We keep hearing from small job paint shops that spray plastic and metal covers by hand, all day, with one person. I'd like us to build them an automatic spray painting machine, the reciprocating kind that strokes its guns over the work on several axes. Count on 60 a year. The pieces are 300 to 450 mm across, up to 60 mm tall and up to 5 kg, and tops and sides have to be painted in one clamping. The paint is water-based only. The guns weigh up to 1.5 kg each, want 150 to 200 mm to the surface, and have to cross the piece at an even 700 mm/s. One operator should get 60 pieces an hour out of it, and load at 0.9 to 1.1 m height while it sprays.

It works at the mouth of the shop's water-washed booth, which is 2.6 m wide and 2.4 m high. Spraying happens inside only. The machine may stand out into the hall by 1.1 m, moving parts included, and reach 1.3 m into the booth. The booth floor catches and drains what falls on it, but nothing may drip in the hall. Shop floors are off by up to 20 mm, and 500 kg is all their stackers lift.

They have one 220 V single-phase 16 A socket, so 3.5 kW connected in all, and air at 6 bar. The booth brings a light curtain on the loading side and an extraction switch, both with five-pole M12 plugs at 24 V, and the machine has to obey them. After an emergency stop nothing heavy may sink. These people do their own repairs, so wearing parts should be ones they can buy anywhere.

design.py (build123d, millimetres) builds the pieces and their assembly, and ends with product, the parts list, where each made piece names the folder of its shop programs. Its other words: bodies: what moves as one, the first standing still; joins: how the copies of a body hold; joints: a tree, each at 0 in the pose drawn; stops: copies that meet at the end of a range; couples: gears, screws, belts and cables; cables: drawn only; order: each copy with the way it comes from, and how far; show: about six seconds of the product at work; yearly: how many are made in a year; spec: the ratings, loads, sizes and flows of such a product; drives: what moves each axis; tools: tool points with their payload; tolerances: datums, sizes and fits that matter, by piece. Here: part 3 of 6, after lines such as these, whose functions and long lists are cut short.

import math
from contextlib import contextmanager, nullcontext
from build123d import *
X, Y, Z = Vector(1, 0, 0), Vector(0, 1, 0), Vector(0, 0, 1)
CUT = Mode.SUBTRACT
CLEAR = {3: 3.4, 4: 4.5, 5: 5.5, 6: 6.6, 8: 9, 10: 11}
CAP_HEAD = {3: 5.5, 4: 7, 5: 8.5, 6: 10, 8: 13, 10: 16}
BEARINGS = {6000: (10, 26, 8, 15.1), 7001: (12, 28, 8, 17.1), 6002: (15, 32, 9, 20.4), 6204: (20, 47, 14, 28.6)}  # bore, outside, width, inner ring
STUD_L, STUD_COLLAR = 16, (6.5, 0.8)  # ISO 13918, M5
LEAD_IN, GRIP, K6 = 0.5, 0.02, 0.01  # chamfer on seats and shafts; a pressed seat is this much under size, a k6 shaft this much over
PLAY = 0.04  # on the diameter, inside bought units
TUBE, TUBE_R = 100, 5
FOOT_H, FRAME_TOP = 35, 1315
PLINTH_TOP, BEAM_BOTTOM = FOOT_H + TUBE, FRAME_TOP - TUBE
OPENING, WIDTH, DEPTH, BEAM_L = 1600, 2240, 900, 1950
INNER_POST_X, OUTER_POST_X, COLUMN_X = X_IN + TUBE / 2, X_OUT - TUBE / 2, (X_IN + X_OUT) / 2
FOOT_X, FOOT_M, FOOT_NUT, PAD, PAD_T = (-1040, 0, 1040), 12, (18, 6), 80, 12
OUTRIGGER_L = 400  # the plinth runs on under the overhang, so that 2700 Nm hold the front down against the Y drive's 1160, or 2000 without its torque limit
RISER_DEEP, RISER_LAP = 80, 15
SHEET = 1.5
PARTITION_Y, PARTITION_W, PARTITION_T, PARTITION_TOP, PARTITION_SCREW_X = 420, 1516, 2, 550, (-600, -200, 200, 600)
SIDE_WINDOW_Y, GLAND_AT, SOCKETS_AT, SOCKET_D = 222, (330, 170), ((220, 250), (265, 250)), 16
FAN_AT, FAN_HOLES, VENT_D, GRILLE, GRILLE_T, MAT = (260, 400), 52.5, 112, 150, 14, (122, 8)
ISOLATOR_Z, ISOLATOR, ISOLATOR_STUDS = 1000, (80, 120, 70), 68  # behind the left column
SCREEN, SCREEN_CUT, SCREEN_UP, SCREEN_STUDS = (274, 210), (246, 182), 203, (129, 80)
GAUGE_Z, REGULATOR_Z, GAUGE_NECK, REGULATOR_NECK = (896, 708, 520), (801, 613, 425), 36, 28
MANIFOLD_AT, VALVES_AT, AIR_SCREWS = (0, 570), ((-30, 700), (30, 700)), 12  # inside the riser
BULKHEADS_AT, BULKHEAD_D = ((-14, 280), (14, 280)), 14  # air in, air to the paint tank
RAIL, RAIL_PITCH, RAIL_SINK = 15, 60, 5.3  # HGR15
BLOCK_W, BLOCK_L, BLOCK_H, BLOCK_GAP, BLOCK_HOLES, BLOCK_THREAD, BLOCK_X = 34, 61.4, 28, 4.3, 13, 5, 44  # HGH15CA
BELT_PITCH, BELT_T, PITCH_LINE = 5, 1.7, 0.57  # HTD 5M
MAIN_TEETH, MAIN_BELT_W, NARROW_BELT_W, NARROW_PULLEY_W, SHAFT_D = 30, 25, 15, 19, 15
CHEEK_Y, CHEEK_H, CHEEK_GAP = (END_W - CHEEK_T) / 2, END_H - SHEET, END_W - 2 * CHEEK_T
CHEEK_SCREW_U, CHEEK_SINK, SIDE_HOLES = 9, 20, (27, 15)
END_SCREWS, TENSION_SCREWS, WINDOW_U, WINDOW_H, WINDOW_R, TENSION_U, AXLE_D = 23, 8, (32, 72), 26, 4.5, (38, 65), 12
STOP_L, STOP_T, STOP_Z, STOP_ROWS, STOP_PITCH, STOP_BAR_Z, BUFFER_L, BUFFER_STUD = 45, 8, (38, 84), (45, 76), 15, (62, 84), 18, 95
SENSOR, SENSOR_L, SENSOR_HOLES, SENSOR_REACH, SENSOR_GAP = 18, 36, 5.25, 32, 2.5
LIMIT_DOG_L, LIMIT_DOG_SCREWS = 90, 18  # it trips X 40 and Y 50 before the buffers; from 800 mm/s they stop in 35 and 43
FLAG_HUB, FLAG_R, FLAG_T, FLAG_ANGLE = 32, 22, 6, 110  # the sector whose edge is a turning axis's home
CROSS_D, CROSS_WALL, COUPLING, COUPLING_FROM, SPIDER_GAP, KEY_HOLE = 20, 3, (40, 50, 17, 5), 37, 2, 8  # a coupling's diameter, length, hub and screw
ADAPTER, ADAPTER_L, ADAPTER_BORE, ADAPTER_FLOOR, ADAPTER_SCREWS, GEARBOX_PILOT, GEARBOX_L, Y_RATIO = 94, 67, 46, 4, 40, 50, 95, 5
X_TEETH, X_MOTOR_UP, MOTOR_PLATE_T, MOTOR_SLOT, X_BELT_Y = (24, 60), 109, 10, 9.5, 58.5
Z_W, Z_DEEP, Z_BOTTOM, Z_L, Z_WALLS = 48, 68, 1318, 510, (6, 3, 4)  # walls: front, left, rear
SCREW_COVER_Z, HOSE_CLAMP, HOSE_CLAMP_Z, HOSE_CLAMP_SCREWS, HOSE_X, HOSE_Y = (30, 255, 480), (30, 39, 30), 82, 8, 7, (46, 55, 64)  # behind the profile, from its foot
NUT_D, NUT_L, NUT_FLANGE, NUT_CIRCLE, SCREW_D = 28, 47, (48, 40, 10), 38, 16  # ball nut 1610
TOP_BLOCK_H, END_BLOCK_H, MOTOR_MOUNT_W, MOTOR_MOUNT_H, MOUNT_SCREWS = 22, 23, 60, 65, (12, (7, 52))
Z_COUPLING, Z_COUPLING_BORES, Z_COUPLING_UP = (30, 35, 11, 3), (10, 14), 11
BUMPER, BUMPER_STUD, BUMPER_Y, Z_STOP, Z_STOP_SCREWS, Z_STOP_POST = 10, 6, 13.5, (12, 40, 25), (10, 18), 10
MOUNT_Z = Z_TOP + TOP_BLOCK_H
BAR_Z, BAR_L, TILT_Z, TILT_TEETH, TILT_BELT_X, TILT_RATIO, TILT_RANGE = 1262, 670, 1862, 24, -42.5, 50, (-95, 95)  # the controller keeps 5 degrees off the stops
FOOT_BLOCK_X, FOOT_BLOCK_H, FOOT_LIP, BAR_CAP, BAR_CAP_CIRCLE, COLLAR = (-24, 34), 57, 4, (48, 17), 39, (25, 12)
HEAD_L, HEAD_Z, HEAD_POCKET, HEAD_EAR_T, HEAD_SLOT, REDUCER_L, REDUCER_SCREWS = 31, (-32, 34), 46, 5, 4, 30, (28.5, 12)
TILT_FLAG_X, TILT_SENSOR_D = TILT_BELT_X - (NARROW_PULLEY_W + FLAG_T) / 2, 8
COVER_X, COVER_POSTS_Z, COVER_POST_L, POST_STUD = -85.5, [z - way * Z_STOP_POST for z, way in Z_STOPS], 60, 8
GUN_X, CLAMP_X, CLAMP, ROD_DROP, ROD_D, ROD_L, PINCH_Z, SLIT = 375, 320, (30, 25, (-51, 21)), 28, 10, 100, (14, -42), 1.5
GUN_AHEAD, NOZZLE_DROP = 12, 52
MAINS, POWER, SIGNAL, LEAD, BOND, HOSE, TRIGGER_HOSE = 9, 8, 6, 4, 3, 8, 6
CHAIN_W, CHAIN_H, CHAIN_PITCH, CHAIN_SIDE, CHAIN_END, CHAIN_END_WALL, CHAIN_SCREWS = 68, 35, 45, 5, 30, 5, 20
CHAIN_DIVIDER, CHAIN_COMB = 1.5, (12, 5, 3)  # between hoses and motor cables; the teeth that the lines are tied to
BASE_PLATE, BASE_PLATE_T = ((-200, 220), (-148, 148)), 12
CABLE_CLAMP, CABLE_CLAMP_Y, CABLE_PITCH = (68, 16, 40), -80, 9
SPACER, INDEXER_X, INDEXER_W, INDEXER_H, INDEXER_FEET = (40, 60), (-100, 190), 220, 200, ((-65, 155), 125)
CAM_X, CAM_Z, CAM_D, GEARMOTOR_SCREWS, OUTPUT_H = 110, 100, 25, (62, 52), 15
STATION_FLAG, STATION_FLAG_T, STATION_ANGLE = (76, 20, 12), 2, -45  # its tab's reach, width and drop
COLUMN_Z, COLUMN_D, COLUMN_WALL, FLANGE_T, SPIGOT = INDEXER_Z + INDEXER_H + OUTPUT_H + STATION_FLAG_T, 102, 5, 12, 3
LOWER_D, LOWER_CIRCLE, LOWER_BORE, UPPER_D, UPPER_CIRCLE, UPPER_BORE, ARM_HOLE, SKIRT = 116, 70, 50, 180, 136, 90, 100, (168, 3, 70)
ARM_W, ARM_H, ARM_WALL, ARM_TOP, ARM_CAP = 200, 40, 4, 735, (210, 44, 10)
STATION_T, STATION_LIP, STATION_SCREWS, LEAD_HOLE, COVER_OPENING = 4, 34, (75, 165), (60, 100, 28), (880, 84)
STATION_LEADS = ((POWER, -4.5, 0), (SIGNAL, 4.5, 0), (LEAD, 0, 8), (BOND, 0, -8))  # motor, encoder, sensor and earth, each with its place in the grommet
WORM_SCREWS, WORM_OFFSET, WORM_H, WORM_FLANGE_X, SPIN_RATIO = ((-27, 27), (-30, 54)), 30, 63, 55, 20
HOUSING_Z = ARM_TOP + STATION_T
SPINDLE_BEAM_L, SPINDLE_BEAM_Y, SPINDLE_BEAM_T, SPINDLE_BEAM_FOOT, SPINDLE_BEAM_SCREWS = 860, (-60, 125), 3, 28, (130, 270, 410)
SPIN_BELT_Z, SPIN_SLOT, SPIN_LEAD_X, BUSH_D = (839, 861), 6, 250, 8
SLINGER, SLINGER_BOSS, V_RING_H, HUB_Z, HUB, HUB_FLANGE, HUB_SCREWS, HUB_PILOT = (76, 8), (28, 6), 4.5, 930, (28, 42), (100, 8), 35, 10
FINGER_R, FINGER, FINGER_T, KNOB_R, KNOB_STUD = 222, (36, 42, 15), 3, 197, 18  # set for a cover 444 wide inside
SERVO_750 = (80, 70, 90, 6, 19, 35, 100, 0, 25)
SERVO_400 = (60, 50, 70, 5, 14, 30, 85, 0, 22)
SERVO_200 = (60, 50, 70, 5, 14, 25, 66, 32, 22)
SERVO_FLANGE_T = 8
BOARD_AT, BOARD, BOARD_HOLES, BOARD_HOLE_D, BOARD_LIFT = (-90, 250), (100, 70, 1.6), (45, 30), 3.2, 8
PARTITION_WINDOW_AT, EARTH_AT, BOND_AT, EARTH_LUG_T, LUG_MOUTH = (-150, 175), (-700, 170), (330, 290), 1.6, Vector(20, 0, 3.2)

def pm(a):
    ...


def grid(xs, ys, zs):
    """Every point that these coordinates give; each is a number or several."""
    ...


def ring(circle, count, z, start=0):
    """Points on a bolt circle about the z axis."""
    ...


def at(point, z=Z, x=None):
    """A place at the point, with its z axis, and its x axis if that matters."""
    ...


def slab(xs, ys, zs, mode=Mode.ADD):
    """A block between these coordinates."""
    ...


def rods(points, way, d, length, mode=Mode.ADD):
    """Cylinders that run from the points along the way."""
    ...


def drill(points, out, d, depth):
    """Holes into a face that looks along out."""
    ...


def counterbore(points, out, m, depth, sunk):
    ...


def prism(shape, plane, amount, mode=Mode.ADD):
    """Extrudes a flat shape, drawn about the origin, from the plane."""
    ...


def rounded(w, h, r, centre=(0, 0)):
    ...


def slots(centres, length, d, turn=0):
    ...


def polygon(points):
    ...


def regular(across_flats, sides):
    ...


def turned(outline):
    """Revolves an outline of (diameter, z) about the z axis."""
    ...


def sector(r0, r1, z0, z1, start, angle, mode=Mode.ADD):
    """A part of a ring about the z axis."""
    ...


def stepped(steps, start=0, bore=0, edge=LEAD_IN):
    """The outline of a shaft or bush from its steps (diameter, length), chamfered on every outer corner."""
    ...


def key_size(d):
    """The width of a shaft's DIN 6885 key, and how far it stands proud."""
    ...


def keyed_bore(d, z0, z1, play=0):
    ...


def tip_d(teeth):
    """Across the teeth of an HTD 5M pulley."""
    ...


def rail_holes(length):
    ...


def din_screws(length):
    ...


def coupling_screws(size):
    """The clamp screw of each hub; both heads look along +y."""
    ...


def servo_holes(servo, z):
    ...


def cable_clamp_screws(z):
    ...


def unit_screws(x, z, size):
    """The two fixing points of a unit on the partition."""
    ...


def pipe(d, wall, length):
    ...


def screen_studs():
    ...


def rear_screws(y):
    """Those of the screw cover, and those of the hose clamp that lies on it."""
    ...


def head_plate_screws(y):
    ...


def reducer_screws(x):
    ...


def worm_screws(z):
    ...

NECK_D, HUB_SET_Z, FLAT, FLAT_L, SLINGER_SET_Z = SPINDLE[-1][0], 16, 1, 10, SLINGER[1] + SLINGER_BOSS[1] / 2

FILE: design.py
def make_earth_lug():
    """A crimped ring terminal on its serrated washer; the wire enters at +x."""
    with BuildPart() as lug:
        rods([(0, 0, 0)], Z, 10, EARTH_LUG_T)
        slab((0, 14), pm(2.5), (0.6, EARTH_LUG_T))
        rods([(12, 0, LUG_MOUTH.Z)], X, 5, LUG_MOUTH.X - 12)
        drill([(0, 0, 0)], -Z, 5.3, EARTH_LUG_T)
    return lug.part


def make_standoff():
    return pipe(4.2, 0.6, BOARD_LIFT + PARTITION_T)


def make_spacer(length):
    with BuildPart() as post:
        prism(regular(7, 6), Plane.XY, length)
        rods([(0, 0, 0)], -Z, 4, POST_STUD)
        drill([(0, 0, length)], Z, 4, 10)
    return post.part


def ball_track(d, width):
    """Where the two rings meet: the balls run in the inner ring's groove, and hold the outer ring along the axis."""
    return [(d, width / 2 - 1.5), (d - 1.6, width / 2), (d, width / 2 + 1.5)]


def make_inner_ring(size):
    bore, _, width, inner = BEARINGS[size]
    with BuildPart() as piece:
        turned([(bore + 0.6, 0), (inner, 0), *ball_track(inner, width), (inner, width), (bore + 0.6, width), (bore, width - 0.3), (bore, 0.3)])
    return piece.part


def make_outer_ring(size):
    """With its balls and seals."""
    bore, outside, width, inner = BEARINGS[size]
    land = outside - (inner - bore)
    with BuildPart() as outer:
        turned([(inner + PLAY, 0.3), (land, 0.3), (land, 0), *stepped([(outside, width)], edge=0.3)[1:-1], (land, width), (land, width - 0.3), (inner + PLAY, width - 0.3), *ball_track(inner + PLAY, width)[::-1]])
    return outer.part


def make_collar():
    """DIN 705, form A."""
    d, width = COLLAR
    with BuildPart() as collar:
        turned([(SHAFT_D + 0.02, 0), (20, 0), (20, 0.5), (d, 0.5), (d, width), (SHAFT_D + 0.02, width)])
        drill([(d / 2, 0, width / 2)], X, 6, d / 2)  # M6
    return collar.part


def make_lock_nut():
    with BuildPart() as nut:
        turned([(12, 0), (17, 0), (22, 1.5), (22, 8), (12, 8)])
        for x, y, _ in ring(22, 4, 0):
            slab((x - 1.5, x + 1.5), (y - 1.5, y + 1.5), (0, 8), CUT)
    return nut.part


def make_v_ring():
    """Drawn with its lip free: it grips the spindle, and the lip bends back to z = 0."""
    bore, body, reach, lip = NECK_D - 1.5, NECK_D + 6, NECK_D + 9, V_RING_H - 5.5
    with BuildPart() as seal:
        turned([(bore, V_RING_H), (body, V_RING_H), (body, 1.8), (body - 3, 1.4), (reach, lip + 1.1), (reach, lip), (reach - 2, lip), (bore, 1.4)])
    return seal.part


def make_levelling_foot():
    """Its non-slip pad is drawn as one with its base."""
    with BuildPart() as foot:
        turned([(0, 0), (80, 0), (80, 7), (34, 11), (FOOT_M, 11), (FOOT_M, 70), (0, 70)])
        prism(regular(14, 6), Plane.XY.offset(10), 6)
    return foot.part


def make_star_knob():
    """It bears on z = 0, and its M6 stud points to -z."""
    with BuildPart() as knob:
        with BuildSketch(Plane.XY.offset(6)):
            Circle(18)
            with PolarLocations(20.5, 6):
                Circle(6, mode=CUT)
        extrude(amount=11)
        rods([(0, 0, 0)], Z, 15, 6)
        rods([(0, 0, 0)], -Z, 6, KNOB_STUD)
    return knob.part


def make_bumper():
    with BuildPart() as bumper:
        turned(stepped([(4, BUMPER_STUD), (BUMPER, BUMPER)], -BUMPER_STUD))
    return bumper.part


def make_buffer():
    """Its tip is z = 0, and its M8 stud points to -z."""
    with BuildPart() as buffer:
        turned(stepped([(8, BUFFER_STUD), (17, BUFFER_L)], -BUFFER_STUD - BUFFER_L, edge=1.5))
    return buffer.part


# ======== Bought: guides, belts and transmissions

def rail_section(grow=0):
    half = RAIL / 2 + grow
    side = [(half, 0), (half, 4.5), (half - 1.5, 6), (half - 1.5, 9 - grow), (half, 10.5 - grow), (half, RAIL + grow)]
    return polygon([*side, *[(-y, z) for y, z in side[::-1]]])


def make_rail(length):
    with BuildPart() as rail:
        prism(rail_section(), Plane.YZ.offset(-length / 2), length)
        drill(grid(rail_holes(length), 0, RAIL), Z, CLEAR[4], RAIL)
        drill(grid(rail_holes(length), 0, RAIL), Z, 7.5, RAIL_SINK)
    return rail.part


BLOCK_THREADS = grid(pm(BLOCK_HOLES), pm(BLOCK_HOLES), BLOCK_H)


def make_guide_block():
    with BuildPart() as block:
        slab(pm(20), pm(BLOCK_W / 2), (BLOCK_GAP, BLOCK_H))
        slab(pm(BLOCK_L / 2), pm(BLOCK_W / 2 - 0.5), (BLOCK_GAP, BLOCK_H - 4))
        prism(rail_section(PLAY / 2), Plane.YZ.offset(-BLOCK_L), 2 * BLOCK_L, CUT)
        drill(BLOCK_THREADS, Z, 4, BLOCK_THREAD)
        rods([(BLOCK_L / 2, 0, BLOCK_H - 8)], X, 5, 5.3)  # grease nipple
    return block.part


def toothed_wheel(teeth, width, flange_t):
    d = tip_d(teeth)
    with BuildSketch(mode=Mode.PRIVATE) as toothed:
        Circle(d / 2)
        with PolarLocations(d / 2 - 0.65, teeth):
            Circle(1.5, mode=CUT)
    prism(toothed.sketch, Plane.XY.offset(-width / 2), width)
    for way in (Z, -Z):
        rods([way * (width / 2 - flange_t)], way, d + 5, flange_t)


def make_pulley(teeth, bore):
    """For a 15 mm belt, with a keyway and a set screw."""
    with BuildPart() as pulley:
        toothed_wheel(teeth, NARROW_PULLEY_W, 1.5)
        keyed_bore(bore, *pm(NARROW_PULLEY_W / 2))
        rods([(0, 0, 0)], Y, 4, tip_d(teeth), CUT)
    return pulley.part


def make_large_pulley():
    """A key passes its holes to the motor plate's screws, so that the belt is tensioned in place."""
    with BuildPart() as pulley:
        add(make_pulley(X_TEETH[1], SHAFT_D))
        drill(grid(pm(SIDE_HOLES[1]), pm(SIDE_HOLES[0]), NARROW_PULLEY_W / 2), Z, 12, NARROW_PULLEY_W)
    return pulley.part


def make_main_pulley():
    with BuildPart() as pulley:
        toothed_wheel(MAIN_TEETH, CHEEK_GAP - 2, 1)
        rods([(0, 0, -CHEEK_GAP / 2)], Z, 20, CHEEK_GAP)
        keyed_bore(SHAFT_D, *pm(CHEEK_GAP / 2))
        rods([(0, 0, 0)], Y, 4, tip_d(MAIN_TEETH), CUT)
    return pulley.part


IDLER_HUB = [(AXLE_D, -CHEEK_GAP / 2), (18, -CHEEK_GAP / 2), (18, -12), (27, -12), (27, 12), (18, 12), (18, CHEEK_GAP / 2), (AXLE_D, CHEEK_GAP / 2)]


def make_idler_hub():
    """The sleeve and the inner rings of the idler's two ball bearings."""
    with BuildPart() as hub:
        turned(IDLER_HUB)
    return hub.part


def make_idler_wheel():
    with BuildPart() as wheel:
        toothed_wheel(MAIN_TEETH, CHEEK_GAP - 2, 1)
        rods([(0, 0, -CHEEK_GAP)], Z, 19, 2 * CHEEK_GAP, CUT)
        rods([(0, 0, -12 - PLAY)], Z, 27 + PLAY, 24 + 2 * PLAY, CUT)
    return wheel.part


def make_belt(teeth, apart, width):
    """From a pulley at the origin to one along +x. It lies on the tips of their teeth, and its own are left out."""
    with BuildPart() as belt:
        for grow, mode in ((BELT_T, Mode.ADD), (0, CUT)):
            a, b = (tip_d(t) / 2 + grow for t in teeth)
            sin = (a - b) / apart
            cos = math.sqrt(1 - sin * sin)
            with BuildSketch(Plane.XY.offset(-width / 2)):
                with BuildLine():
                    ThreePointArc((a * sin, a * cos), (-a, 0), (a * sin, -a * cos))
                    Line((a * sin, -a * cos), (apart + b * sin, -b * cos))
                    ThreePointArc((apart + b * sin, -b * cos), (apart + b, 0), (apart + b * sin, b * cos))
                    Line((apart + b * sin, b * cos), (a * sin, a * cos))
                make_face()
            extrude(amount=width, mode=mode)
    return belt.part


def jaws(size, starts, mode):
    d, length, hub, _ = size
    for start in starts:
        sector(0.3 * d, d / 2 - LEAD_IN, hub, length - hub - SPIDER_GAP, start, 30, mode)


def make_coupling_hub(size, bore):
    """One half of a jaw coupling, with its clamp slit; its bore begins at z = 0."""
    d, _, hub, m = size
    screw = coupling_screws(size)[:1]
    with BuildPart() as half:
        turned(stepped([(d, hub)], bore=bore))
        jaws(size, (45, 165, 285), Mode.ADD)
        slab((0, d), pm(0.75), (0, hub), CUT)
        rods(screw, Y, CAP_HEAD[m] + 0.5, d, CUT)
        drill(screw, Y, CLEAR[m], 4)
        drill(screw, Y, m, d)
    return half.part


def make_spider(size):
    """The urethane star between the jaws; it takes 0.1 mm of offset and a degree of angle."""
    d, length, hub, _ = size
    with BuildPart() as spider:
        turned(stepped([(d - 3, length - 2 * (hub + SPIDER_GAP))], hub + SPIDER_GAP, 0.45 * d))
        jaws(size, range(45, 405, 60), CUT)
    return spider.part


def keyed_shaft(d, z0, z1, key):
    """A bought unit's shaft along z, with its key between the two heights given."""
    rods([(0, 0, z0)], Z, d, z1 - z0)
    if key:
        width, proud = key_size(d)
        prism(slots([(0, sum(key) / 2)], key[1] - key[0], width - 0.02, 90), Plane.YZ, d / 2 + proud)


def servo_body(servo, z0, z1):
    """The square body, with its corners fluted for the screws and their key."""
    size, m = servo[0], servo[3]
    prism(rounded(size, size, 6), Plane.XY.offset(z0), z1 - z0)
    for x, y, _ in servo_holes(servo, 0):
        prism(rounded(24, 24, m + 0.5, (x + math.copysign(11.5 - m, x), y + math.copysign(11.5 - m, y))), Plane.XY.offset(z0), z1 - z0, CUT)


def servo_plugs(servo):
    """The mouths of the power, encoder and brake plugs; they look along +y."""
    size, (stator, brake, encoder) = servo[0], servo[6:]
    return [Vector(0, size / 2 + 10, z) for z in (12 - stator, -stator - brake - encoder / 2, -stator - brake / 2)][:3 if brake else 2]


def make_stator(servo):
    """The housing with its winding and bearings; its flange is z = 0."""
    size, pilot, _, m, shaft, _, length = servo[:7]
    with BuildPart() as stator:
        servo_body(servo, -length, -SERVO_FLANGE_T)
        prism(rounded(size, size, 4), Plane.XY, -SERVO_FLANGE_T)
        rods([(0, 0, 0)], Z, pilot - 0.02, 3)
        slab(pm(9), (0, size / 2 + 10), (4 - length, 20 - length))
        drill(servo_holes(servo, 0), Z, CLEAR[m], SERVO_FLANGE_T)
        drill([(0, 0, 3)], Z, shaft + PLAY, length + 3)
        drill([(0, 0, -14 + PLAY)], Z, size / 2 + 1, length - 28 + 2 * PLAY)
    return stator.part


def make_rotor(servo, keyed=True):
    size, _, _, _, shaft, ahead, length, brake, _ = servo
    with BuildPart() as rotor:
        keyed_shaft(shaft, -length - brake - 6, ahead, keyed and (ahead - 19, ahead - 1))
        rods([(0, 0, 14 - length)], Z, size / 2, length - 28)
    return rotor.part


def make_brake(servo):
    length, brake = servo[6:8]
    with BuildPart() as piece:
        servo_body(servo, -length - brake, -length)
        rods([servo_plugs(servo)[2]], -Y, 12, 12)
        drill([(0, 0, -length)], Z, servo[4] + 1, brake)
    return piece.part


def make_encoder(servo):
    size, top, length = servo[0], -servo[6] - servo[7], servo[8]
    with BuildPart() as encoder:
        prism(regular(size - 2, 8), Plane.XY.offset(top), -length)
        slab(pm(9), (0, size / 2 + 10), (top - length / 2 - 7, top - length / 2 + 7))
        drill([(0, 0, top)], Z, servo[4] + 1, 8)
    return encoder.part


def make_planetary_case():
    """The motor lies on z = 0, and the output flange on z = GEARBOX_L; the gears inside are not drawn."""
    size, pilot = SERVO_750[:2]
    with BuildPart() as case:
        prism(rounded(size, size, 16), Plane.XY, 24)
        rods([(0, 0, 0)], Z, size - 2, GEARBOX_L)
        prism(rounded(ADAPTER, ADAPTER, 6), Plane.XY.offset(GEARBOX_L), -10)
        rods([(0, 0, GEARBOX_L)], Z, GEARBOX_PILOT - 0.02, 3)
        drill(grid(pm(ADAPTER_SCREWS), pm(ADAPTER_SCREWS), GEARBOX_L), Z, CLEAR[6], 10)
        drill(servo_holes(SERVO_750, 0), -Z, 6, 16)
        drill([(0, 0, 0)], -Z, pilot, 4)
        drill([(0, 0, 0)], -Z, 30, 8)
        drill([(0, 0, 8 - PLAY)], -Z, 36 + PLAY, 40)
        drill([(0, 0, 46 - PLAY)], -Z, 60 + PLAY, 30 + 2 * PLAY)
        drill([(0, 0, 0)], -Z, CROSS_D + PLAY, GEARBOX_L + 3)
    return case.part


def make_planetary_sun():
    with BuildPart() as sun:
        rods([(0, 0, 8)], Z, 36, 37.9)
        keyed_bore(SERVO_750[4], 8, 37)
    return sun.part


def make_planetary_carrier():
    with BuildPart() as carrier:
        rods([(0, 0, 46)], Z, 60, 30)
        rods([(0, 0, 46)], Z, CROSS_D, GEARBOX_L - 46 + 28)
    return carrier.part


WAVE_THREADS = [(z, -y, x + MOTOR_MOUNT_W / 2 + HEAD_L + REDUCER_L) for x, y, z in head_plate_screws(-Z_DEEP / 2)[:2]]


def make_wave_case():
    """The circular spline and housing; the motor lies on z = 0, and x is upright."""
    with BuildPart() as case:
        slab(HEAD_Z, pm(Z_DEEP / 2), (0, REDUCER_L))
        drill([(z, y, 0) for _, y, z in reducer_screws(0)], -Z, CLEAR[4], REDUCER_L)
        drill([(z, y, 0) for _, y, z in reducer_screws(0)], -Z, 7.5, 10)
        drill(servo_holes(SERVO_200, 0), -Z, 5, 12)
        drill(WAVE_THREADS, Y, 3, 6)
        drill([(0, 0, 0)], -Z, SERVO_200[1], 3.5)
        drill([(0, 0, 0)], -Z, 22, 6)
        drill([(0, 0, 5 - PLAY)], -Z, 38 + PLAY, 22.5 + 2 * PLAY)
        drill([(0, 0, 0)], -Z, SERVO_200[4] + PLAY, REDUCER_L)
    return case.part

def make_wave_generator():
    with BuildPart() as generator:
        rods([(0, 0, 5)], Z, 36 - PLAY, 20.5 - PLAY)
        keyed_bore(SERVO_200[4], 5, 25.5)
    return generator.part


def make_flexspline():
    end = -TILT_BELT_X - MOTOR_MOUNT_W / 2
    middle = REDUCER_L + HEAD_L - end
    with BuildPart() as cup:
        rods([(0, 0, 5)], Z, 38, 22.5)
        drill([(0, 0, 5)], -Z, 36, 20.5)
        keyed_shaft(SERVO_200[4], 26, middle + NARROW_PULLEY_W / 2, (middle - 9, middle + 9))
    return cup.part


WORM_AXIS = Vector(WORM_FLANGE_X, WORM_OFFSET, WORM_H / 2)
WORM_THREADS = [WORM_AXIS + Vector(0, y, z) for y, z, _ in servo_holes(SERVO_400, 0)]


def make_worm_case():
    """Size 030, lying flat; the output stands at the origin."""
    with BuildPart() as case:
        prism(rounded(80, 104, 10, (0, 12)), Plane.XY, WORM_H)
        prism(rounded(60, 60, 4, (WORM_AXIS.Y, WORM_AXIS.Z)), Plane.YZ.offset(WORM_FLANGE_X), -15)
        counterbore(worm_screws(WORM_H), Z, 6, WORM_H, 20)
        drill(WORM_THREADS, X, 5, 12)
        drill([WORM_AXIS], X, SERVO_400[1], 3.5)
        drill([WORM_AXIS], X, 20, 6)
        drill([WORM_AXIS - X * (5 - PLAY)], X, 24 + PLAY, 80 + 2 * PLAY)
        rods([(0, 0, 20 - PLAY)], Z, 35.5 + PLAY, 23 + 2 * PLAY, CUT)
        rods([(0, 0, 6)], Z, SERVO_400[4] + PLAY, WORM_H, CUT)
    return case.part


def make_worm():
    """In its motor's coordinates; the thread is not drawn."""
    with BuildPart() as worm:
        rods([(0, 0, 5)], Z, 24, 80)
        keyed_bore(SERVO_400[4], 5, 32)
    return worm.part


def make_worm_wheel():
    low, high = (z - HOUSING_Z for z in SPIN_BELT_Z)
    with BuildPart() as wheel:
        keyed_shaft(SERVO_400[4], 7, high + NARROW_PULLEY_W / 2, (low - 9, high + 9))
        rods([(0, 0, 20)], Z, 35.5, 23)
    return wheel.part


SCREW_SHOULDER = MOUNT_Z - SPIGOT - 2 * BEARINGS[7001][2] - Z_BOTTOM


def make_ball_screw():
    """With machined ends; its lower shoulder is z = 0, and the ball track is not drawn."""
    with BuildPart() as screw:
        turned(stepped([(10 + K6, BEARINGS[6000][2]), (SCREW_D, SCREW_SHOULDER), (12 + K6, 2 * BEARINGS[7001][2]), (12, 10), (Z_COUPLING_BORES[0], Z_COUPLING_UP + Z_COUPLING[2] + SPIGOT - 10)], -BEARINGS[6000][2]))
    return screw.part


def make_ball_nut():
    d, across, t = NUT_FLANGE
    with BuildPart() as nut:
        rods([(0, 0, 0)], Z, d, t)
        slab(pm(across / 2), pm(d), (0, t), Mode.INTERSECT)
        rods([(0, 0, t)], -Z, NUT_D - 0.02, NUT_L)
        drill([(0, 0, t)], Z, SCREW_D + PLAY, NUT_L)
        drill(ring(NUT_CIRCLE, 4, t, 45), Z, CLEAR[5], t)
    return nut.part


INDEXER_FOOT_T, TURRET_D, CAM_DRUM_D = 20, 128, 91.5
GEARMOTOR_THREADS = grid([CAM_X + x for x in pm(GEARMOTOR_SCREWS[0])], -INDEXER_W / 2, [CAM_Z + z for z in pm(GEARMOTOR_SCREWS[1])])
DWELL_AT = Vector(CAM_X - 24 - SENSOR_GAP - SENSOR_REACH, INDEXER_W / 2, CAM_Z)
STATION_SENSORS = [Rot(0, 0, STATION_ANGLE + turn) * at((STATION_FLAG[0] + SENSOR_GAP + SENSOR_REACH, 0, INDEXER_H), -X, -Y) for turn in (0, 180)]
STATION_THREADS = [(place * Pos(x, 0, 0)).position for place in STATION_SENSORS for x in pm(SENSOR_HOLES)]


def make_indexer_case():
    """The output stands at the origin, and the cam lies along y."""
    with BuildPart() as case:
        prism(rounded(INDEXER_X[1] - INDEXER_X[0], INDEXER_W, 14, (sum(INDEXER_X) / 2, 0)), Plane.XY, INDEXER_H)
        slab(INDEXER_X, pm(INDEXER_FEET[1] + 15), (0, INDEXER_FOOT_T))
        drill(grid(INDEXER_FEET[0], pm(INDEXER_FEET[1]), 0), -Z, CLEAR[10], INDEXER_FOOT_T)
        drill(GEARMOTOR_THREADS, -Y, 8, 18)
        drill([DWELL_AT + Z * z for z in pm(SENSOR_HOLES)], Y, 3, 8)
        drill(STATION_THREADS, Z, 3, 8)
        drill([(0, 0, 0)], -Z, 80 + PLAY, INDEXER_H)
        rods([(0, 0, CAM_Z - 20 - PLAY)], Z, TURRET_D + 1, 40 + 2 * PLAY, CUT)
        drill([(CAM_X, INDEXER_W / 2, CAM_Z)], Y, CAM_D + PLAY, INDEXER_W)
        drill([(CAM_X, 50 + PLAY, CAM_Z)], Y, CAM_DRUM_D + 1, 100 + 2 * PLAY)
    return case.part


def make_indexer_turret():
    top = INDEXER_H + OUTPUT_H
    with BuildPart() as turret:
        turned(stepped([(80, CAM_Z - 22), (TURRET_D, 40), (80, INDEXER_H - CAM_Z - 19), (120, OUTPUT_H - 1), (LOWER_BORE - 0.04, STATION_FLAG_T + SPIGOT)], 2, 42))
        drill(ring(LOWER_CIRCLE, 6, top), Z, 8, 16)
    return turret.part


def make_indexer_cam():
    """Along z, with the gearmotor at +z and the dwell flag at -z; the cam's rib is not drawn."""
    half = INDEXER_W / 2
    with BuildPart() as cam:
        keyed_shaft(CAM_D, -half - 18, half + 110, (half + 30, half + 100))
        rods([(0, 0, -50)], Z, CAM_DRUM_D, 100)
        rods([(0, 0, -half - 16)], Z, 36, 14)
        prism(rounded(14, 12, 3, (-16.5, 0)), Plane.XY.offset(-half - 16), 14)
    return cam.part


GEARMOTOR_BOX = Vector(120, 35, 95)


def make_gearmotor_case():
    """Its flange is z = 0, and its motor, with brake and fan cowl, lies along +x."""
    axis = Vector(60, -50, GEARMOTOR_BOX.Z)
    with BuildPart() as case:
        prism(rounded(150, 130, 10), Plane.XY, 10)
        rods([(0, 0, 0)], Z, 100, 30)
        prism(rounded(106, 145, 14, (0, -17.5)), Plane.XY.offset(30), 110)
        rods([axis - X * 10], X, 80, 40)
        rods([axis + X * 30], X, 126, 170)
        rods([axis + X * 200], X, 134, 90)
        slab((GEARMOTOR_BOX.X, GEARMOTOR_BOX.X + 80), (-10, GEARMOTOR_BOX.Y + 20), (GEARMOTOR_BOX.Z - 40, GEARMOTOR_BOX.Z + 40))
        drill(grid(*map(pm, GEARMOTOR_SCREWS), 0), -Z, CLEAR[8], 10)
        drill([(0, 0, 0)], -Z, 40 + PLAY, 140)
        rods([(0, 0, 60 - PLAY)], Z, 76, 30 + 2 * PLAY, CUT)
    return case.part


def make_gearmotor_output():
    with BuildPart() as output:
        turned(stepped([(40, 40), (75, 30), (40, 30)], 20))
        keyed_bore(CAM_D, 20, 120)
    return output.part


def chain_ends(size):
    """The screw holes in the walls of both end connectors: (points, out) for the fixed end and for the moving end."""
    fixed, moving, r = size
    return [[(grid(run - CHAIN_END / 2, pm(CHAIN_SCREWS), z + up), out) for up, out in ((0, -Z), (CHAIN_H, Z))] for run, z in ((fixed, 0), (moving, 2 * r))]


def make_chain(size, keep, bend_stays=False):
    """A cable chain whose runs lie along +x from the bend. It is drawn in two rigid parts, so that the bend travels with the moving end or stays with the fixed one."""
    fixed, moving, r = size
    centre, steps = r + CHAIN_H / 2, round(math.pi * r / CHAIN_PITCH) + 1
    joints = [(x, CHAIN_H / 2, 0) for x in range(0, fixed - CHAIN_END, CHAIN_PITCH)] + [(x, centre + r, 0) for x in range(0, moving - CHAIN_END, CHAIN_PITCH)]
    joints += [(-r * math.sin(t), centre - r * math.cos(t), math.degrees(t)) for t in (math.pi * k / steps for k in range(1, steps))]
    links = [Location((x, 0, z), (0, turn, 0)) for x, z, turn in joints]
    with BuildSketch(mode=Mode.PRIVATE) as side:
        with Locations((0, centre)):
            Circle(r + CHAIN_H / 2)
            Circle(r - CHAIN_H / 2, mode=CUT)
            Rectangle(4 * r, 4 * r, align=(Align.MIN, Align.CENTER), mode=CUT)
        for run, z in ((fixed, 0), (moving, 2 * r)):
            with Locations((0, z)):
                Rectangle(run, CHAIN_H, align=(Align.MIN, Align.MIN))
    with BuildPart() as chain:
        for y in (-CHAIN_W / 2, CHAIN_W / 2 - CHAIN_SIDE):
            prism(side.sketch, Plane.XZ.offset(y), CHAIN_SIDE)
        with Locations(*[link * Pos(0, 0, z) for link in links for z in pm(CHAIN_H / 2 - 2.8)]):
            Box(17, CHAIN_W - 2, 3)
        with Locations(*links):
            Box(12, CHAIN_DIVIDER, CHAIN_H - 6)
        with Locations(*[link * Pos(x, y, 0) for link in links for x in (11,) for y in pm(CHAIN_W / 2)]):
            Box(1.5, 3, 2 * CHAIN_H - 20, mode=CUT)
        with Locations(*[link * Pos(0, y, 0) * Rot(90, 0, 0) for link in links for y in pm(CHAIN_W / 2)]):
            Cylinder(5, 2, mode=CUT)
        for end in chain_ends(size):
            for points, out in end:
                x, _, z = points[0]
                slab((x - CHAIN_END / 2, x + CHAIN_END / 2), pm(CHAIN_W / 2 - 2), (z, z - out.Z * CHAIN_END_WALL))
                drill(points, out, 5, CHAIN_END_WALL)
        for run, z in ((fixed, 0), (moving, 2 * r)):
            with Locations((run, 0, z)), GridLocations(1, 10, 1, 6):
                Box(*CHAIN_COMB, align=(Align.MIN, Align.CENTER, Align.MIN))
        split(bisect_by=Plane.XY.offset((2 * r - 6 if bend_stays else CHAIN_H) + (0.7 if keep == Keep.TOP else 0.5)), keep=keep)
    return chain.part


# ======== Bought: guns, air parts and controls

GUN_PORTS = [Vector(x, y, 20) for x, y in ((-11, -1), (0, 1), (11, -1))]  # paint, atomising air, trigger air


def make_gun_body():
    """Its rod passes along x at the origin; piston and needle are inside, and are not drawn."""
    with BuildPart() as body:
        prism(rounded(40, 44, 8, (0, -8)), Plane.XY.offset(-14), 26)
        rods([(0, -GUN_AHEAD, -14)], -Z, 42, 22)
        rods([(0, -GUN_AHEAD - 6, 12)], Z, 16, 9)
        rods([p - Z * 8 for p in GUN_PORTS], Z, 10, 8)
        drill(GUN_PORTS, Z, 4, 10)
        drill([(30, 0, 0)], X, ROD_D + 0.02, 60)
        drill([(0, 14, 0)], Y, 6, 14)
    return body.part


def make_air_cap():
    with BuildPart() as cap:
        turned([(0, -36), (37, -36), (37, -45), (22, -49), (6, -49), (3, -NOZZLE_DROP), (1, -NOZZLE_DROP), (1, -40), (0, -40)])
        for x in pm(11):
            slab((x - 3, x + 3), pm(4), (-45, -NOZZLE_DROP - 2))
    return cap.part


def make_sensor():
    """It lies on y = 0 and looks along +z."""
    with BuildPart() as sensor:
        prism(rounded(SENSOR, SENSOR, 1, (0, SENSOR / 2)), Plane.XY.offset(SENSOR_REACH), -SENSOR_L)
        drill(grid(pm(SENSOR_HOLES), SENSOR, 0), Y, CLEAR[3], SENSOR)
        drill(grid(pm(SENSOR_HOLES), SENSOR, 0), Y, 6, 2)
    return sensor.part


TILT_SENSOR_NOSE, TILT_SENSOR_HEAD = 16, (20, 12, 9)


def make_tilt_sensor():
    """Its face is z = 0, and its lead leaves the head along +y."""
    width, deep, height = TILT_SENSOR_HEAD
    with BuildPart() as sensor:
        rods([(0, 0, 0)], Z, TILT_SENSOR_D, TILT_SENSOR_NOSE)
        prism(rounded(width, deep, 2), Plane.XY.offset(TILT_SENSOR_NOSE), height)
    return sensor.part


def make_panel_nut(m, height):
    """The ring that holds a switch, gauge or valve in its panel."""
    with BuildPart() as nut:
        prism(regular(m + 6, 12), Plane.XY, height)
        drill([(0, 0, 0)], -Z, m, height)
    return nut.part


def make_gauge():
    """The panel's face is z = 0."""
    with BuildPart() as gauge:
        turned([(0, -34), (10, -34), (10, -24), (GAUGE_NECK, -24), (GAUGE_NECK, 0), (43, 0), (43, 6), (40, 9), (36, 9), (36, 4), (0, 4)])
    return gauge.part


def make_dial():
    with BuildPart() as dial:
        rods([(0, 0, 4)], Z, 36, 1)
        with Locations((0, 0, 5)), PolarLocations(14.5, 11, -45, 297):
            Box(4, 0.7, 0.6, mode=CUT)
    return dial.part


def make_pointer():
    with BuildPart() as pointer:
        rods([(0, 0, 5)], Z, 5, 1.5)
        prism(polygon([(4, 2), (2, 4), (-10, -9.5), (-9.5, -10)]), Plane.XY.offset(5.5), 1)
    return pointer.part


REGULATOR_PORTS = [Vector(x, 0, -48) for x in (12, 0, -12)]  # in, gauge, out


def make_regulator():
    """It lies behind the panel, on z = 0."""
    with BuildPart() as regulator:
        prism(rounded(40, 40, 5), Plane.XY, -42)
        turned(stepped([(REGULATOR_NECK, 12), (26, 22)], edge=1))
        rods([p + Z * 6 for p in REGULATOR_PORTS], -Z, 10, 6)
    return regulator.part


def make_regulator_knob():
    with BuildPart() as knob:
        turned(stepped([(23, 14)], 34, edge=1.5))
    return knob.part


def make_selector():
    """The panel's face is z = 0."""
    with BuildPart() as switch:
        turned([(0, -44), (19, -44), (19, -14), (22, -14), (22, 0), (30, 0), (30, 7), (27, 10), (23, 10), (23, 6), (0, 6)])
    return switch.part


def make_selector_handle():
    with BuildPart() as handle:
        rods([(0, 0, 6)], Z, 23, 7)
        with Locations(Location((0, 0, 18), 30)):
            Box(6, 22, 12)
    return handle.part


def make_stop_button():
    with BuildPart() as button:
        turned([(0, 6), (23, 6), (23, 20), (40, 20), (40, 26), (30, 31), (12, 32), (0, 32)])
    return button.part


def make_reset_button():
    with BuildPart() as button:
        turned(stepped([(23, 5)], 6))
    return button.part


ISOLATOR_GLANDS = [Vector(x, -ISOLATOR[1] / 2 - 18, ISOLATOR[2] / 2) for x in pm(20)]  # load, supply


def make_isolator():
    """In its own box, which lies on z = 0 with a fixing lug above and below."""
    width, height, deep = ISOLATOR
    with BuildPart() as box:
        prism(rounded(width, height, 6), Plane.XY, deep)
        prism(rounded(24, 2 * ISOLATOR_STUDS + 18, 4), Plane.XY, 3)
        prism(rounded(64, 64, 4), Plane.XY.offset(deep), 3)
        rods(ISOLATOR_GLANDS, Y, 22, 18)
        drill(grid(0, pm(ISOLATOR_STUDS), 0), -Z, 7, 3)
    return box.part


def make_isolator_handle():
    """Three padlocks lock it off."""
    face = ISOLATOR[2] + 3
    with BuildPart() as handle:
        rods([(0, 0, face)], Z, 54, 8)
        prism(rounded(14, 54, 6), Plane.XY.offset(face), 26)
        drill(grid(7, (-14, 0, 14), face + 17), X, 8, 14)
    return handle.part


def make_touchscreen():
    with BuildPart() as screen:
        prism(rounded(*SCREEN, 4), Plane.XY, 6)
        prism(rounded(SCREEN_CUT[0] - 1, SCREEN_CUT[1] - 1, 3), Plane.XY, -42)
        rods(screen_studs(), -Z, 4, 10)
        prism(rounded(SCREEN[0] - 30, SCREEN[1] - 26, 3), Plane.XY.offset(6), -1, CUT)
        prism(rounded(228, 168, 2), Plane.XY.offset(6), -2, CUT)
        prism(rounded(212, 152, 1), Plane.XY.offset(6), -3, CUT)
    return screen.part


def make_display():
    with BuildPart() as display:
        prism(rounded(212, 152, 1), Plane.XY.offset(3), 0.8)
    return display.part


def unit_plugs(size):
    """Mains in, load, control, encoder and safe torque off."""
    width, deep, height = size
    return [Vector(x, y * height, deep) for x, y in ((-width / 4, 0.15), (-width / 4, -0.3), (width / 4, 0.15), (width / 4, -0.3), (0, -0.075))]


def make_control_unit(size, plugs=5):
    """A drive or filter on the partition, z = 0, with a fixing lug above and below, and its plugs in front."""
    width, deep, height = size
    with BuildPart() as unit:
        slab(pm(width / 2), pm(height / 2), (0, deep - 10))
        slab(pm(width / 2), pm(height / 2 + 15), (0, 3))
        for x, y, _ in unit_plugs(size)[:plugs]:
            slab((x - 7, x + 7), (y - height / 10, y + height / 10), (0, deep))
        slab(pm(width / 3), (0.33 * height, 0.43 * height), (deep - 11, deep), CUT)
        drill(unit_screws(0, 0, size), -Z, CLEAR[4], 3)
    return unit.part


def make_din_rail(length):
    """EN 60715, 35 x 7.5."""
    side = [(13.5, 0), (13.5, 6.5), (17.5, 6.5), (17.5, 7.5), (12.5, 7.5), (12.5, 1)]
    with BuildPart() as rail:
        prism(polygon([*side, *[(-y, z) for y, z in side[::-1]]]), Plane.YZ.offset(-length / 2), length)
        drill(grid(din_screws(length), 0, 0), -Z, CLEAR[4], 1)
    return rail.part


def terminals(size, row):
    """The upper (1) or lower (-1) terminals of a unit on the rail."""
    width, deep, height = size
    count = max(2, width // 12)
    return grid([(k - (count - 1) / 2) * 11 for k in range(count)], row * 0.38 * height, 0.7 * deep)


def make_din_unit(size):
    """A unit that clips on the rail, with a row of terminals above and below."""
    width, deep, height = size
    with BuildPart() as unit:
        slab(pm(width / 2), pm(height / 2), (4.5, 0.7 * deep))
        slab(pm(width / 2), pm(height / 4), (4.5, deep))
        slab(pm(width), pm(17.5), (6.5, 7.5), CUT)
        slab(pm(width), pm(17), (0, 6.5), CUT)
        drill(terminals(size, 1) + terminals(size, -1), Z, 6, 0.5)
    return unit.part


FAN_THREADS = grid(pm(FAN_HOLES), pm(FAN_HOLES), 0)


def make_fan():
    """Its blades are drawn standing."""
    with BuildPart() as fan:
        prism(rounded(120, 120, 7), Plane.XY, 25)
        drill([(0, 0, 0)], -Z, 114, 25)
        rods([(0, 0, 2)], Z, 44, 21)
        with Locations((0, 0, 12)), PolarLocations(39, 7), Locations(Rot(35, 0, 0)):
            Box(38, 24, 1.5)
        drill(FAN_THREADS, -Z, 4, 12)
    return fan.part


def make_filter_grille():
    """It lies on the panel with z = 0 and holds the mat behind its louvres."""
    with BuildPart() as grille:
        prism(rounded(GRILLE, GRILLE, 8), Plane.XY, GRILLE_T)
        drill([(0, 0, 0)], -Z, *MAT)
        for y in range(-48, 49, 12):
            prism(slots([(0, y)], 2 * math.sqrt((VENT_D / 2) ** 2 - y * y), 8), Plane.XY, GRILLE_T, CUT)
        drill(FAN_THREADS, -Z, CLEAR[4], GRILLE_T)
    return grille.part


def make_filter_mat():
    with BuildPart() as mat:
        rods([(0, 0, 0)], Z, *MAT)
    return mat.part


def make_gland(m, bore):
    with BuildPart() as gland:
        prism(regular(m + 5, 6), Plane.XY, 5)
        rods([(0, 0, 0)], -Z, m, 10)
        rods([(0, 0, 5)], Z, m + 3, 17)
        drill([(0, 0, 22)], Z, bore, 32)
    return gland.part


def make_socket():
    """M12, for a panel whose face is z = 0."""
    with BuildPart() as socket:
        turned(stepped([(SOCKET_D, 10), (SOCKET_D + 4, 4), (14, 10)], -10))
        drill([(0, 0, 14)], Z, 11, 8)
    return socket.part


def make_bulkhead():
    with BuildPart() as fitting:
        turned(stepped([(BULKHEAD_D, 18), (BULKHEAD_D + 3, 14)], -18, 4))
    return fitting.part


AIR_THREADS = grid(pm(AIR_SCREWS), 0, 0)
SHUT_OFF_IN, FILTER_OUT, FILTER_DRAIN = Vector(-26, 0, 22), Vector(26, 0, 22), Vector(0, -84, 24)
MANIFOLD_IN, MANIFOLD_OUT = Vector(-14, -18, 28), [Vector(x, 18, z) for x, z in ((-30, 28), (-16, 28), (-2, 28), (4, 10), (21, 10))]
VALVE_IN, VALVE_OUT, VALVE_LEAD = Vector(-9, -20, 14), Vector(9, -20, 14), Vector(0, 46, 15)


def make_air_filter():
    """It hangs on z = 0, with its bowl and float drain toward -y."""
    with BuildPart() as piece:
        slab(pm(20), pm(16), (0, 44))
        rods([(0, -16, 24)], -Y, 34, 62)
        rods([FILTER_DRAIN], Y, 10, 6)
        rods([FILTER_OUT], -X, 10, 6)
        drill(AIR_THREADS, -Z, 4, 10)
    return piece.part


def make_shut_off_valve():
    """It lies against the filter's inlet; a padlock holds its knob shut, with the machine vented."""
    with BuildPart() as valve:
        slab(pm(20), pm(16), (0, 44))
        rods([(0, 16, 24)], Y, 32, 10)
        slab(pm(18), (26, 44), (20, 28))
        rods([SHUT_OFF_IN], X, 10, 6)
        drill([(8, 35, 28)], Z, 8, 8)
        drill(AIR_THREADS, -Z, 4, 10)
    return valve.part


def make_air_manifold():
    with BuildPart() as manifold:
        slab(pm(38), pm(12), (0, 36))
        rods(MANIFOLD_OUT, -Y, 10, 6)
        rods([MANIFOLD_IN], Y, 10, 6)
        drill(AIR_THREADS, -Z, 4, 10)
    return manifold.part


def make_valve():
    with BuildPart() as valve:
        slab(pm(18), pm(14), (0, 22))
        slab(pm(11), (14, VALVE_LEAD.Y), (1, 29))
        rods([VALVE_IN, VALVE_OUT], Y, 10, 6)
        drill(AIR_THREADS, -Z, 4, 10)
    return valve.part


def make_lead_grommet():
    """It passes the station's tray, from z = 0 down, and the arm's wall, and grips the station's four leads."""
    d, deep = LEAD_HOLE[2], STATION_T + ARM_WALL
    with BuildPart() as grommet:
        turned([(0, 2), (d + 5, 2), (d + 5, 0), (d, 0), (d, -deep), (d + 1.5, -deep), (d - 1, -deep - 2), (d - 5, -deep - 2), (d - 5, -STATION_T), (0, -STATION_T)])
        for lead, x, y in STATION_LEADS:
            drill([(x, y, 2)], Z, lead, deep)
    return grommet.part


def make_lead_bush():
    """It passes the spindle beam, from z = 0 down."""
    t = SPINDLE_BEAM_T
    with BuildPart() as bush:
        turned([(LEAD, 2), (BUSH_D + 4, 2), (BUSH_D + 4, 0), (BUSH_D, 0), (BUSH_D, -t), (BUSH_D + 1.5, -t), (BUSH_D - 1, -t - 2), (LEAD, -t - 2)])
    return bush.part


def make_hose_clamp():
    """It holds the six gun hoses behind the Z slide; its two halves are one."""
    width, deep, height = HOSE_CLAMP
    back = Z_DEEP / 2 + SHEET + deep
    with BuildPart() as clamp:
        prism(rounded(width, deep, 3, (0, back - deep / 2)), Plane.XY.offset(HOSE_CLAMP_Z - height / 2), height)
        drill(rear_screws(back)[1], Y, CLEAR[4], deep)
        for y, d in zip(HOSE_Y, (HOSE, HOSE, TRIGGER_HOSE)):
            drill(grid(pm(HOSE_X), y, HOSE_CLAMP_Z + height / 2), Z, d, height)
    return clamp.part


def make_cable_clamp():
    """It holds the leads of the carrier where they start to twist; its two halves are one."""
    length, width, height = CABLE_CLAMP
    x, z = PARTITION_WINDOW_AT[0] - CABLE_PITCH, PARTITION_WINDOW_AT[1] - PLINTH_TOP - BASE_PLATE_T
    with BuildPart() as clamp:
        prism(rounded(length, width, 3, (x, CABLE_CLAMP_Y)), Plane.XY, height)
        drill(cable_clamp_screws(height), Z, CLEAR[5], height)
        for k, d in enumerate((LEAD, POWER, SIGNAL, POWER, SIGNAL), -2):
            drill([(x + k * CABLE_PITCH, CABLE_CLAMP_Y + width / 2, z)], Y, d, width)
        for k, d in enumerate((LEAD, BOND, LEAD, BOND), -1):
            drill([(x + k * CABLE_PITCH, CABLE_CLAMP_Y + width / 2, z - CABLE_PITCH)], Y, d, width)
    return clamp.part


def make_grommet(w, h, t):
    """Edge trim round a window w x h in a sheet from z = 0 to t."""
    with BuildPart() as trim:
        prism(rounded(w + 6, h + 6, 13), Plane.XY.offset(-1.5), t + 3)
        prism(rounded(w + 8, h + 8, 14), Plane.XY, t, CUT)
        prism(rounded(w, h, 10), Plane.XY, t)
        prism(rounded(w - 4, h - 4, 8), Plane.XY.offset(-2), t + 4, CUT)
    return trim.part


# ======== Where each copy stands, and the order in which it goes in

PLACES, BODIES, JOINS, JOINTS, COUPLES, STOPS, DRIVES = {}, {"frame": []}, [], [], [], [], []
OPEN_STEPS = [[]]


class Site:
    """A place on a body, with coordinates of its own."""

    def __init__(self, body, place=Location()):
        self.body, self.place = body, place

    def on(self, body=None, place=Location()):
        return Site(body or self.body, self.place * place)

    def point(self, p=(0, 0, 0)):
        return [round(v, 3) + 0 for v in (self.place * Pos(p)).position]

    def way(self, v):
        return [round(b - a, 5) + 0 for a, b in zip(self.place.position, (self.place * Pos(v)).position)]

    def copy(self, piece, place=Location()):
        PLACES.setdefault(piece, []).append(self.place * place)
        BODIES.setdefault(self.body, []).append(name := f"{piece}-{len(PLACES[piece])}")
        return name

    def step(self, names, way, travel=60, **words):
        """The copies come from this way, or along a path of several moves."""
        how = {"path": [self.way(move) for move in way]} if isinstance(way, list) else {"from": self.way(way), "travel": travel} if way else {}
        OPEN_STEPS[-1].append({"put": list(names), **how, **words})
        return names

    def put(self, piece, place=Location(), way=None, travel=60, **words):
        return self.step([self.copy(piece, place)], way, travel, **words)[0]

    def several(self, piece, points, out, travel=60, way=None):
        return self.step([self.copy(piece, at(p, out)) for p in points], way or out, travel)

    def screws(self, size, points, out, kind="Screw", way=None):
        return self.several(f"{kind} {size}", points, out, int(size.partition("x")[2]) + 3, way)

    def buttons(self, size, points, out, way=None):
        return self.screws(size, points, out, "Button screw", way)

    @contextmanager
    def aside(self, name, way, travel=80):
        """What is put within is built on the bench, and then goes in as one."""
        OPEN_STEPS.append([])
        yield
        steps = OPEN_STEPS.pop()
        OPEN_STEPS[-1].append({"group": name, "steps": steps})
        self.step(["@" + name], way, travel)

    def joint(self, name, kind, point, axis, **words):
        """A joint on this site's body that moves the body of the same name."""
        JOINTS.append({"name": name, "type": kind, "on": self.body, "moves": name, "at": self.point(point), "axis": self.way(axis), **words})
        return self.on(name)


def join(kind, copy, *others):
    JOINS.extend([copy, other, kind] for other in others)
    return copy


def weld(copy, *others):
    return join("weld", copy, *others)


def couple(follows, drive, between, **words):
    COUPLES.append({"follows": follows, "drive": drive, "between": between, **words})


def drive(joint, by, rated, peak, speed, brake=False):
    DRIVES.append({"joint": joint, "by": by, "rated": rated, "peak": peak, "speed": speed, "brake": brake})


def bearing(size, inside, outside, place, way, shaft=None):
    """Puts a bearing with its inner ring on one site and its outer ring on another, and presses it on the shaft."""
    rings = inside.step([inside.copy(f"Inner ring {size}", place), outside.copy(f"Outer ring {size}", place)], way, 240 if shaft else 60)
    if shaft:
        join("press", rings[0], shaft)
    return rings


def servo(name, size, site, rotor_body, screw):
    """Bolts a motor on the site's z = 0, its shaft along +z."""
    rotor = site.joint(rotor_body, "hinge", (0, 0, 0), Z) if rotor_body not in BODIES else site.on(rotor_body)
    parts = [site.copy(f"{name} stator"), rotor.copy(f"{name} rotor"), site.copy(f"{name} encoder")] + ([site.copy(f"{name} brake")] if size[7] else [])
    site.step(parts, -Z, size[5] + 5)
    site.screws(screw, servo_holes(size, -SERVO_FLANGE_T), -Z)
    PLUGS[rotor_body] = [(site, plug) for plug in servo_plugs(size)]
    return parts[:2]


def pulley(piece, site, bore, way):
    """Slides a keyed pulley on, and tightens its set screw."""
    copy = site.put(piece, way=way, travel=400)
    site.screws("M4x5", [(0, bore / 2 + 5, 0)], Y, "Set screw")
    return copy


def lay_belt(piece, site):
    """An endless belt is laid round its two pulleys while one at least is loose, and goes on with them; the slots then tension it."""
    return site.put(piece, in_place="wound")


def flag(piece, site, bore):
    site.put(piece, way=Z, travel=150)
    site.screws("M3x6", [(0, bore / 2 + 6, FLAG_T / 2)], Y, "Set screw")


def coupling(piece, site, size, way):
    """A jaw coupling from the site's z = 0. Gives its two hubs."""
    with site.aside(f"{piece} {len(PLACES.get(piece, [])) + 1}", way):
        parts = site.step([site.copy(piece), site.copy(f"{piece} hub", at((0, 0, size[1]), -Z, -X)), site.copy(f"{piece} spider")], None)
        site.screws(f"M{size[3]}x12", coupling_screws(size), Y)
    return parts[:2]


def clamp_shafts(hubs, *shafts):
    for hub, shaft in zip(hubs, shafts):
        join("clamp", hub, shaft)


def sensor(piece, site):
    site.put(piece, way=Y, travel=20)
    site.screws("M3x20", grid(pm(SENSOR_HOLES), SENSOR - 2, 0), Y)
    SENSORS.setdefault(piece, []).append(site)


def dog(site, piece="Limit dog", screws=pm(LIMIT_DOG_SCREWS)):
    site.put(piece, way=Z, travel=10)
    site.buttons("M3x6", grid(screws, 0, SHEET), Z)


def rivet_nuts(site, host, points, out, m=5, kind="Rivet nut"):
    for nut in site.several(f"{kind} M{m}", points, out, 20):
        join("crimp", nut, host)


def weld_studs(site, host, points, out, piece="Weld stud"):
    """Capacitor discharge studs, shot on before the coating."""
    weld(host, *site.several(piece, points, out, 20))


def earth(name, site, fastener="Nut M5"):
    site.put("Earth lug", way=Z, travel=20)
    site.put(fastener, Pos(0, 0, EARTH_LUG_T), Z, 20)
    EARTHS[name] = site


def pressed_earth(name, site, host, t):
    """A self-clinching stud through a sheet that lies on the site's z = 0; its head is left out."""
    join("press", site.put("Stud M5x16", way=-Z, travel=20), host)
    earth(name, site.on(place=Pos(0, 0, t)))


def welded_earth(name, site, host, piece="Weld stud"):
    """The lug lies on the stud's collar, which is masked from the coating."""
    weld_studs(site, host, [(0, 0, 0)], Z, piece)
    earth(name, site.on(place=Pos(0, 0, STUD_COLLAR[1])))


def panel_unit(site, pieces, nut, t):
    """A switch or gauge from the front of a panel t thick, whose face is the site's z = 0, and its ring from behind."""
    site.step([site.copy(piece) for piece in pieces], Z)
    site.put(nut, at((0, 0, -t), -Z), -Z, 50)


PLUGS, SENSORS, EARTHS = {}, {}, {}
frame = Site("frame")
riser = frame.on(place=at((COLUMN_X, TUBE + RISER_DEEP, 0), -Y, X))
isolator = frame.on(place=at((-OUTER_POST_X, TUBE, ISOLATOR_Z), Y, -X))
OUTRIGGER_FEET = grid(pm(OUTER_POST_X), DEPTH + OUTRIGGER_L - TUBE / 2, 0)
MID_PLINTH, MID_BEAM = PLINTH_TOP - TUBE / 2, FRAME_TOP - TUBE / 2
TURNED = Rot(0, 0, 180)
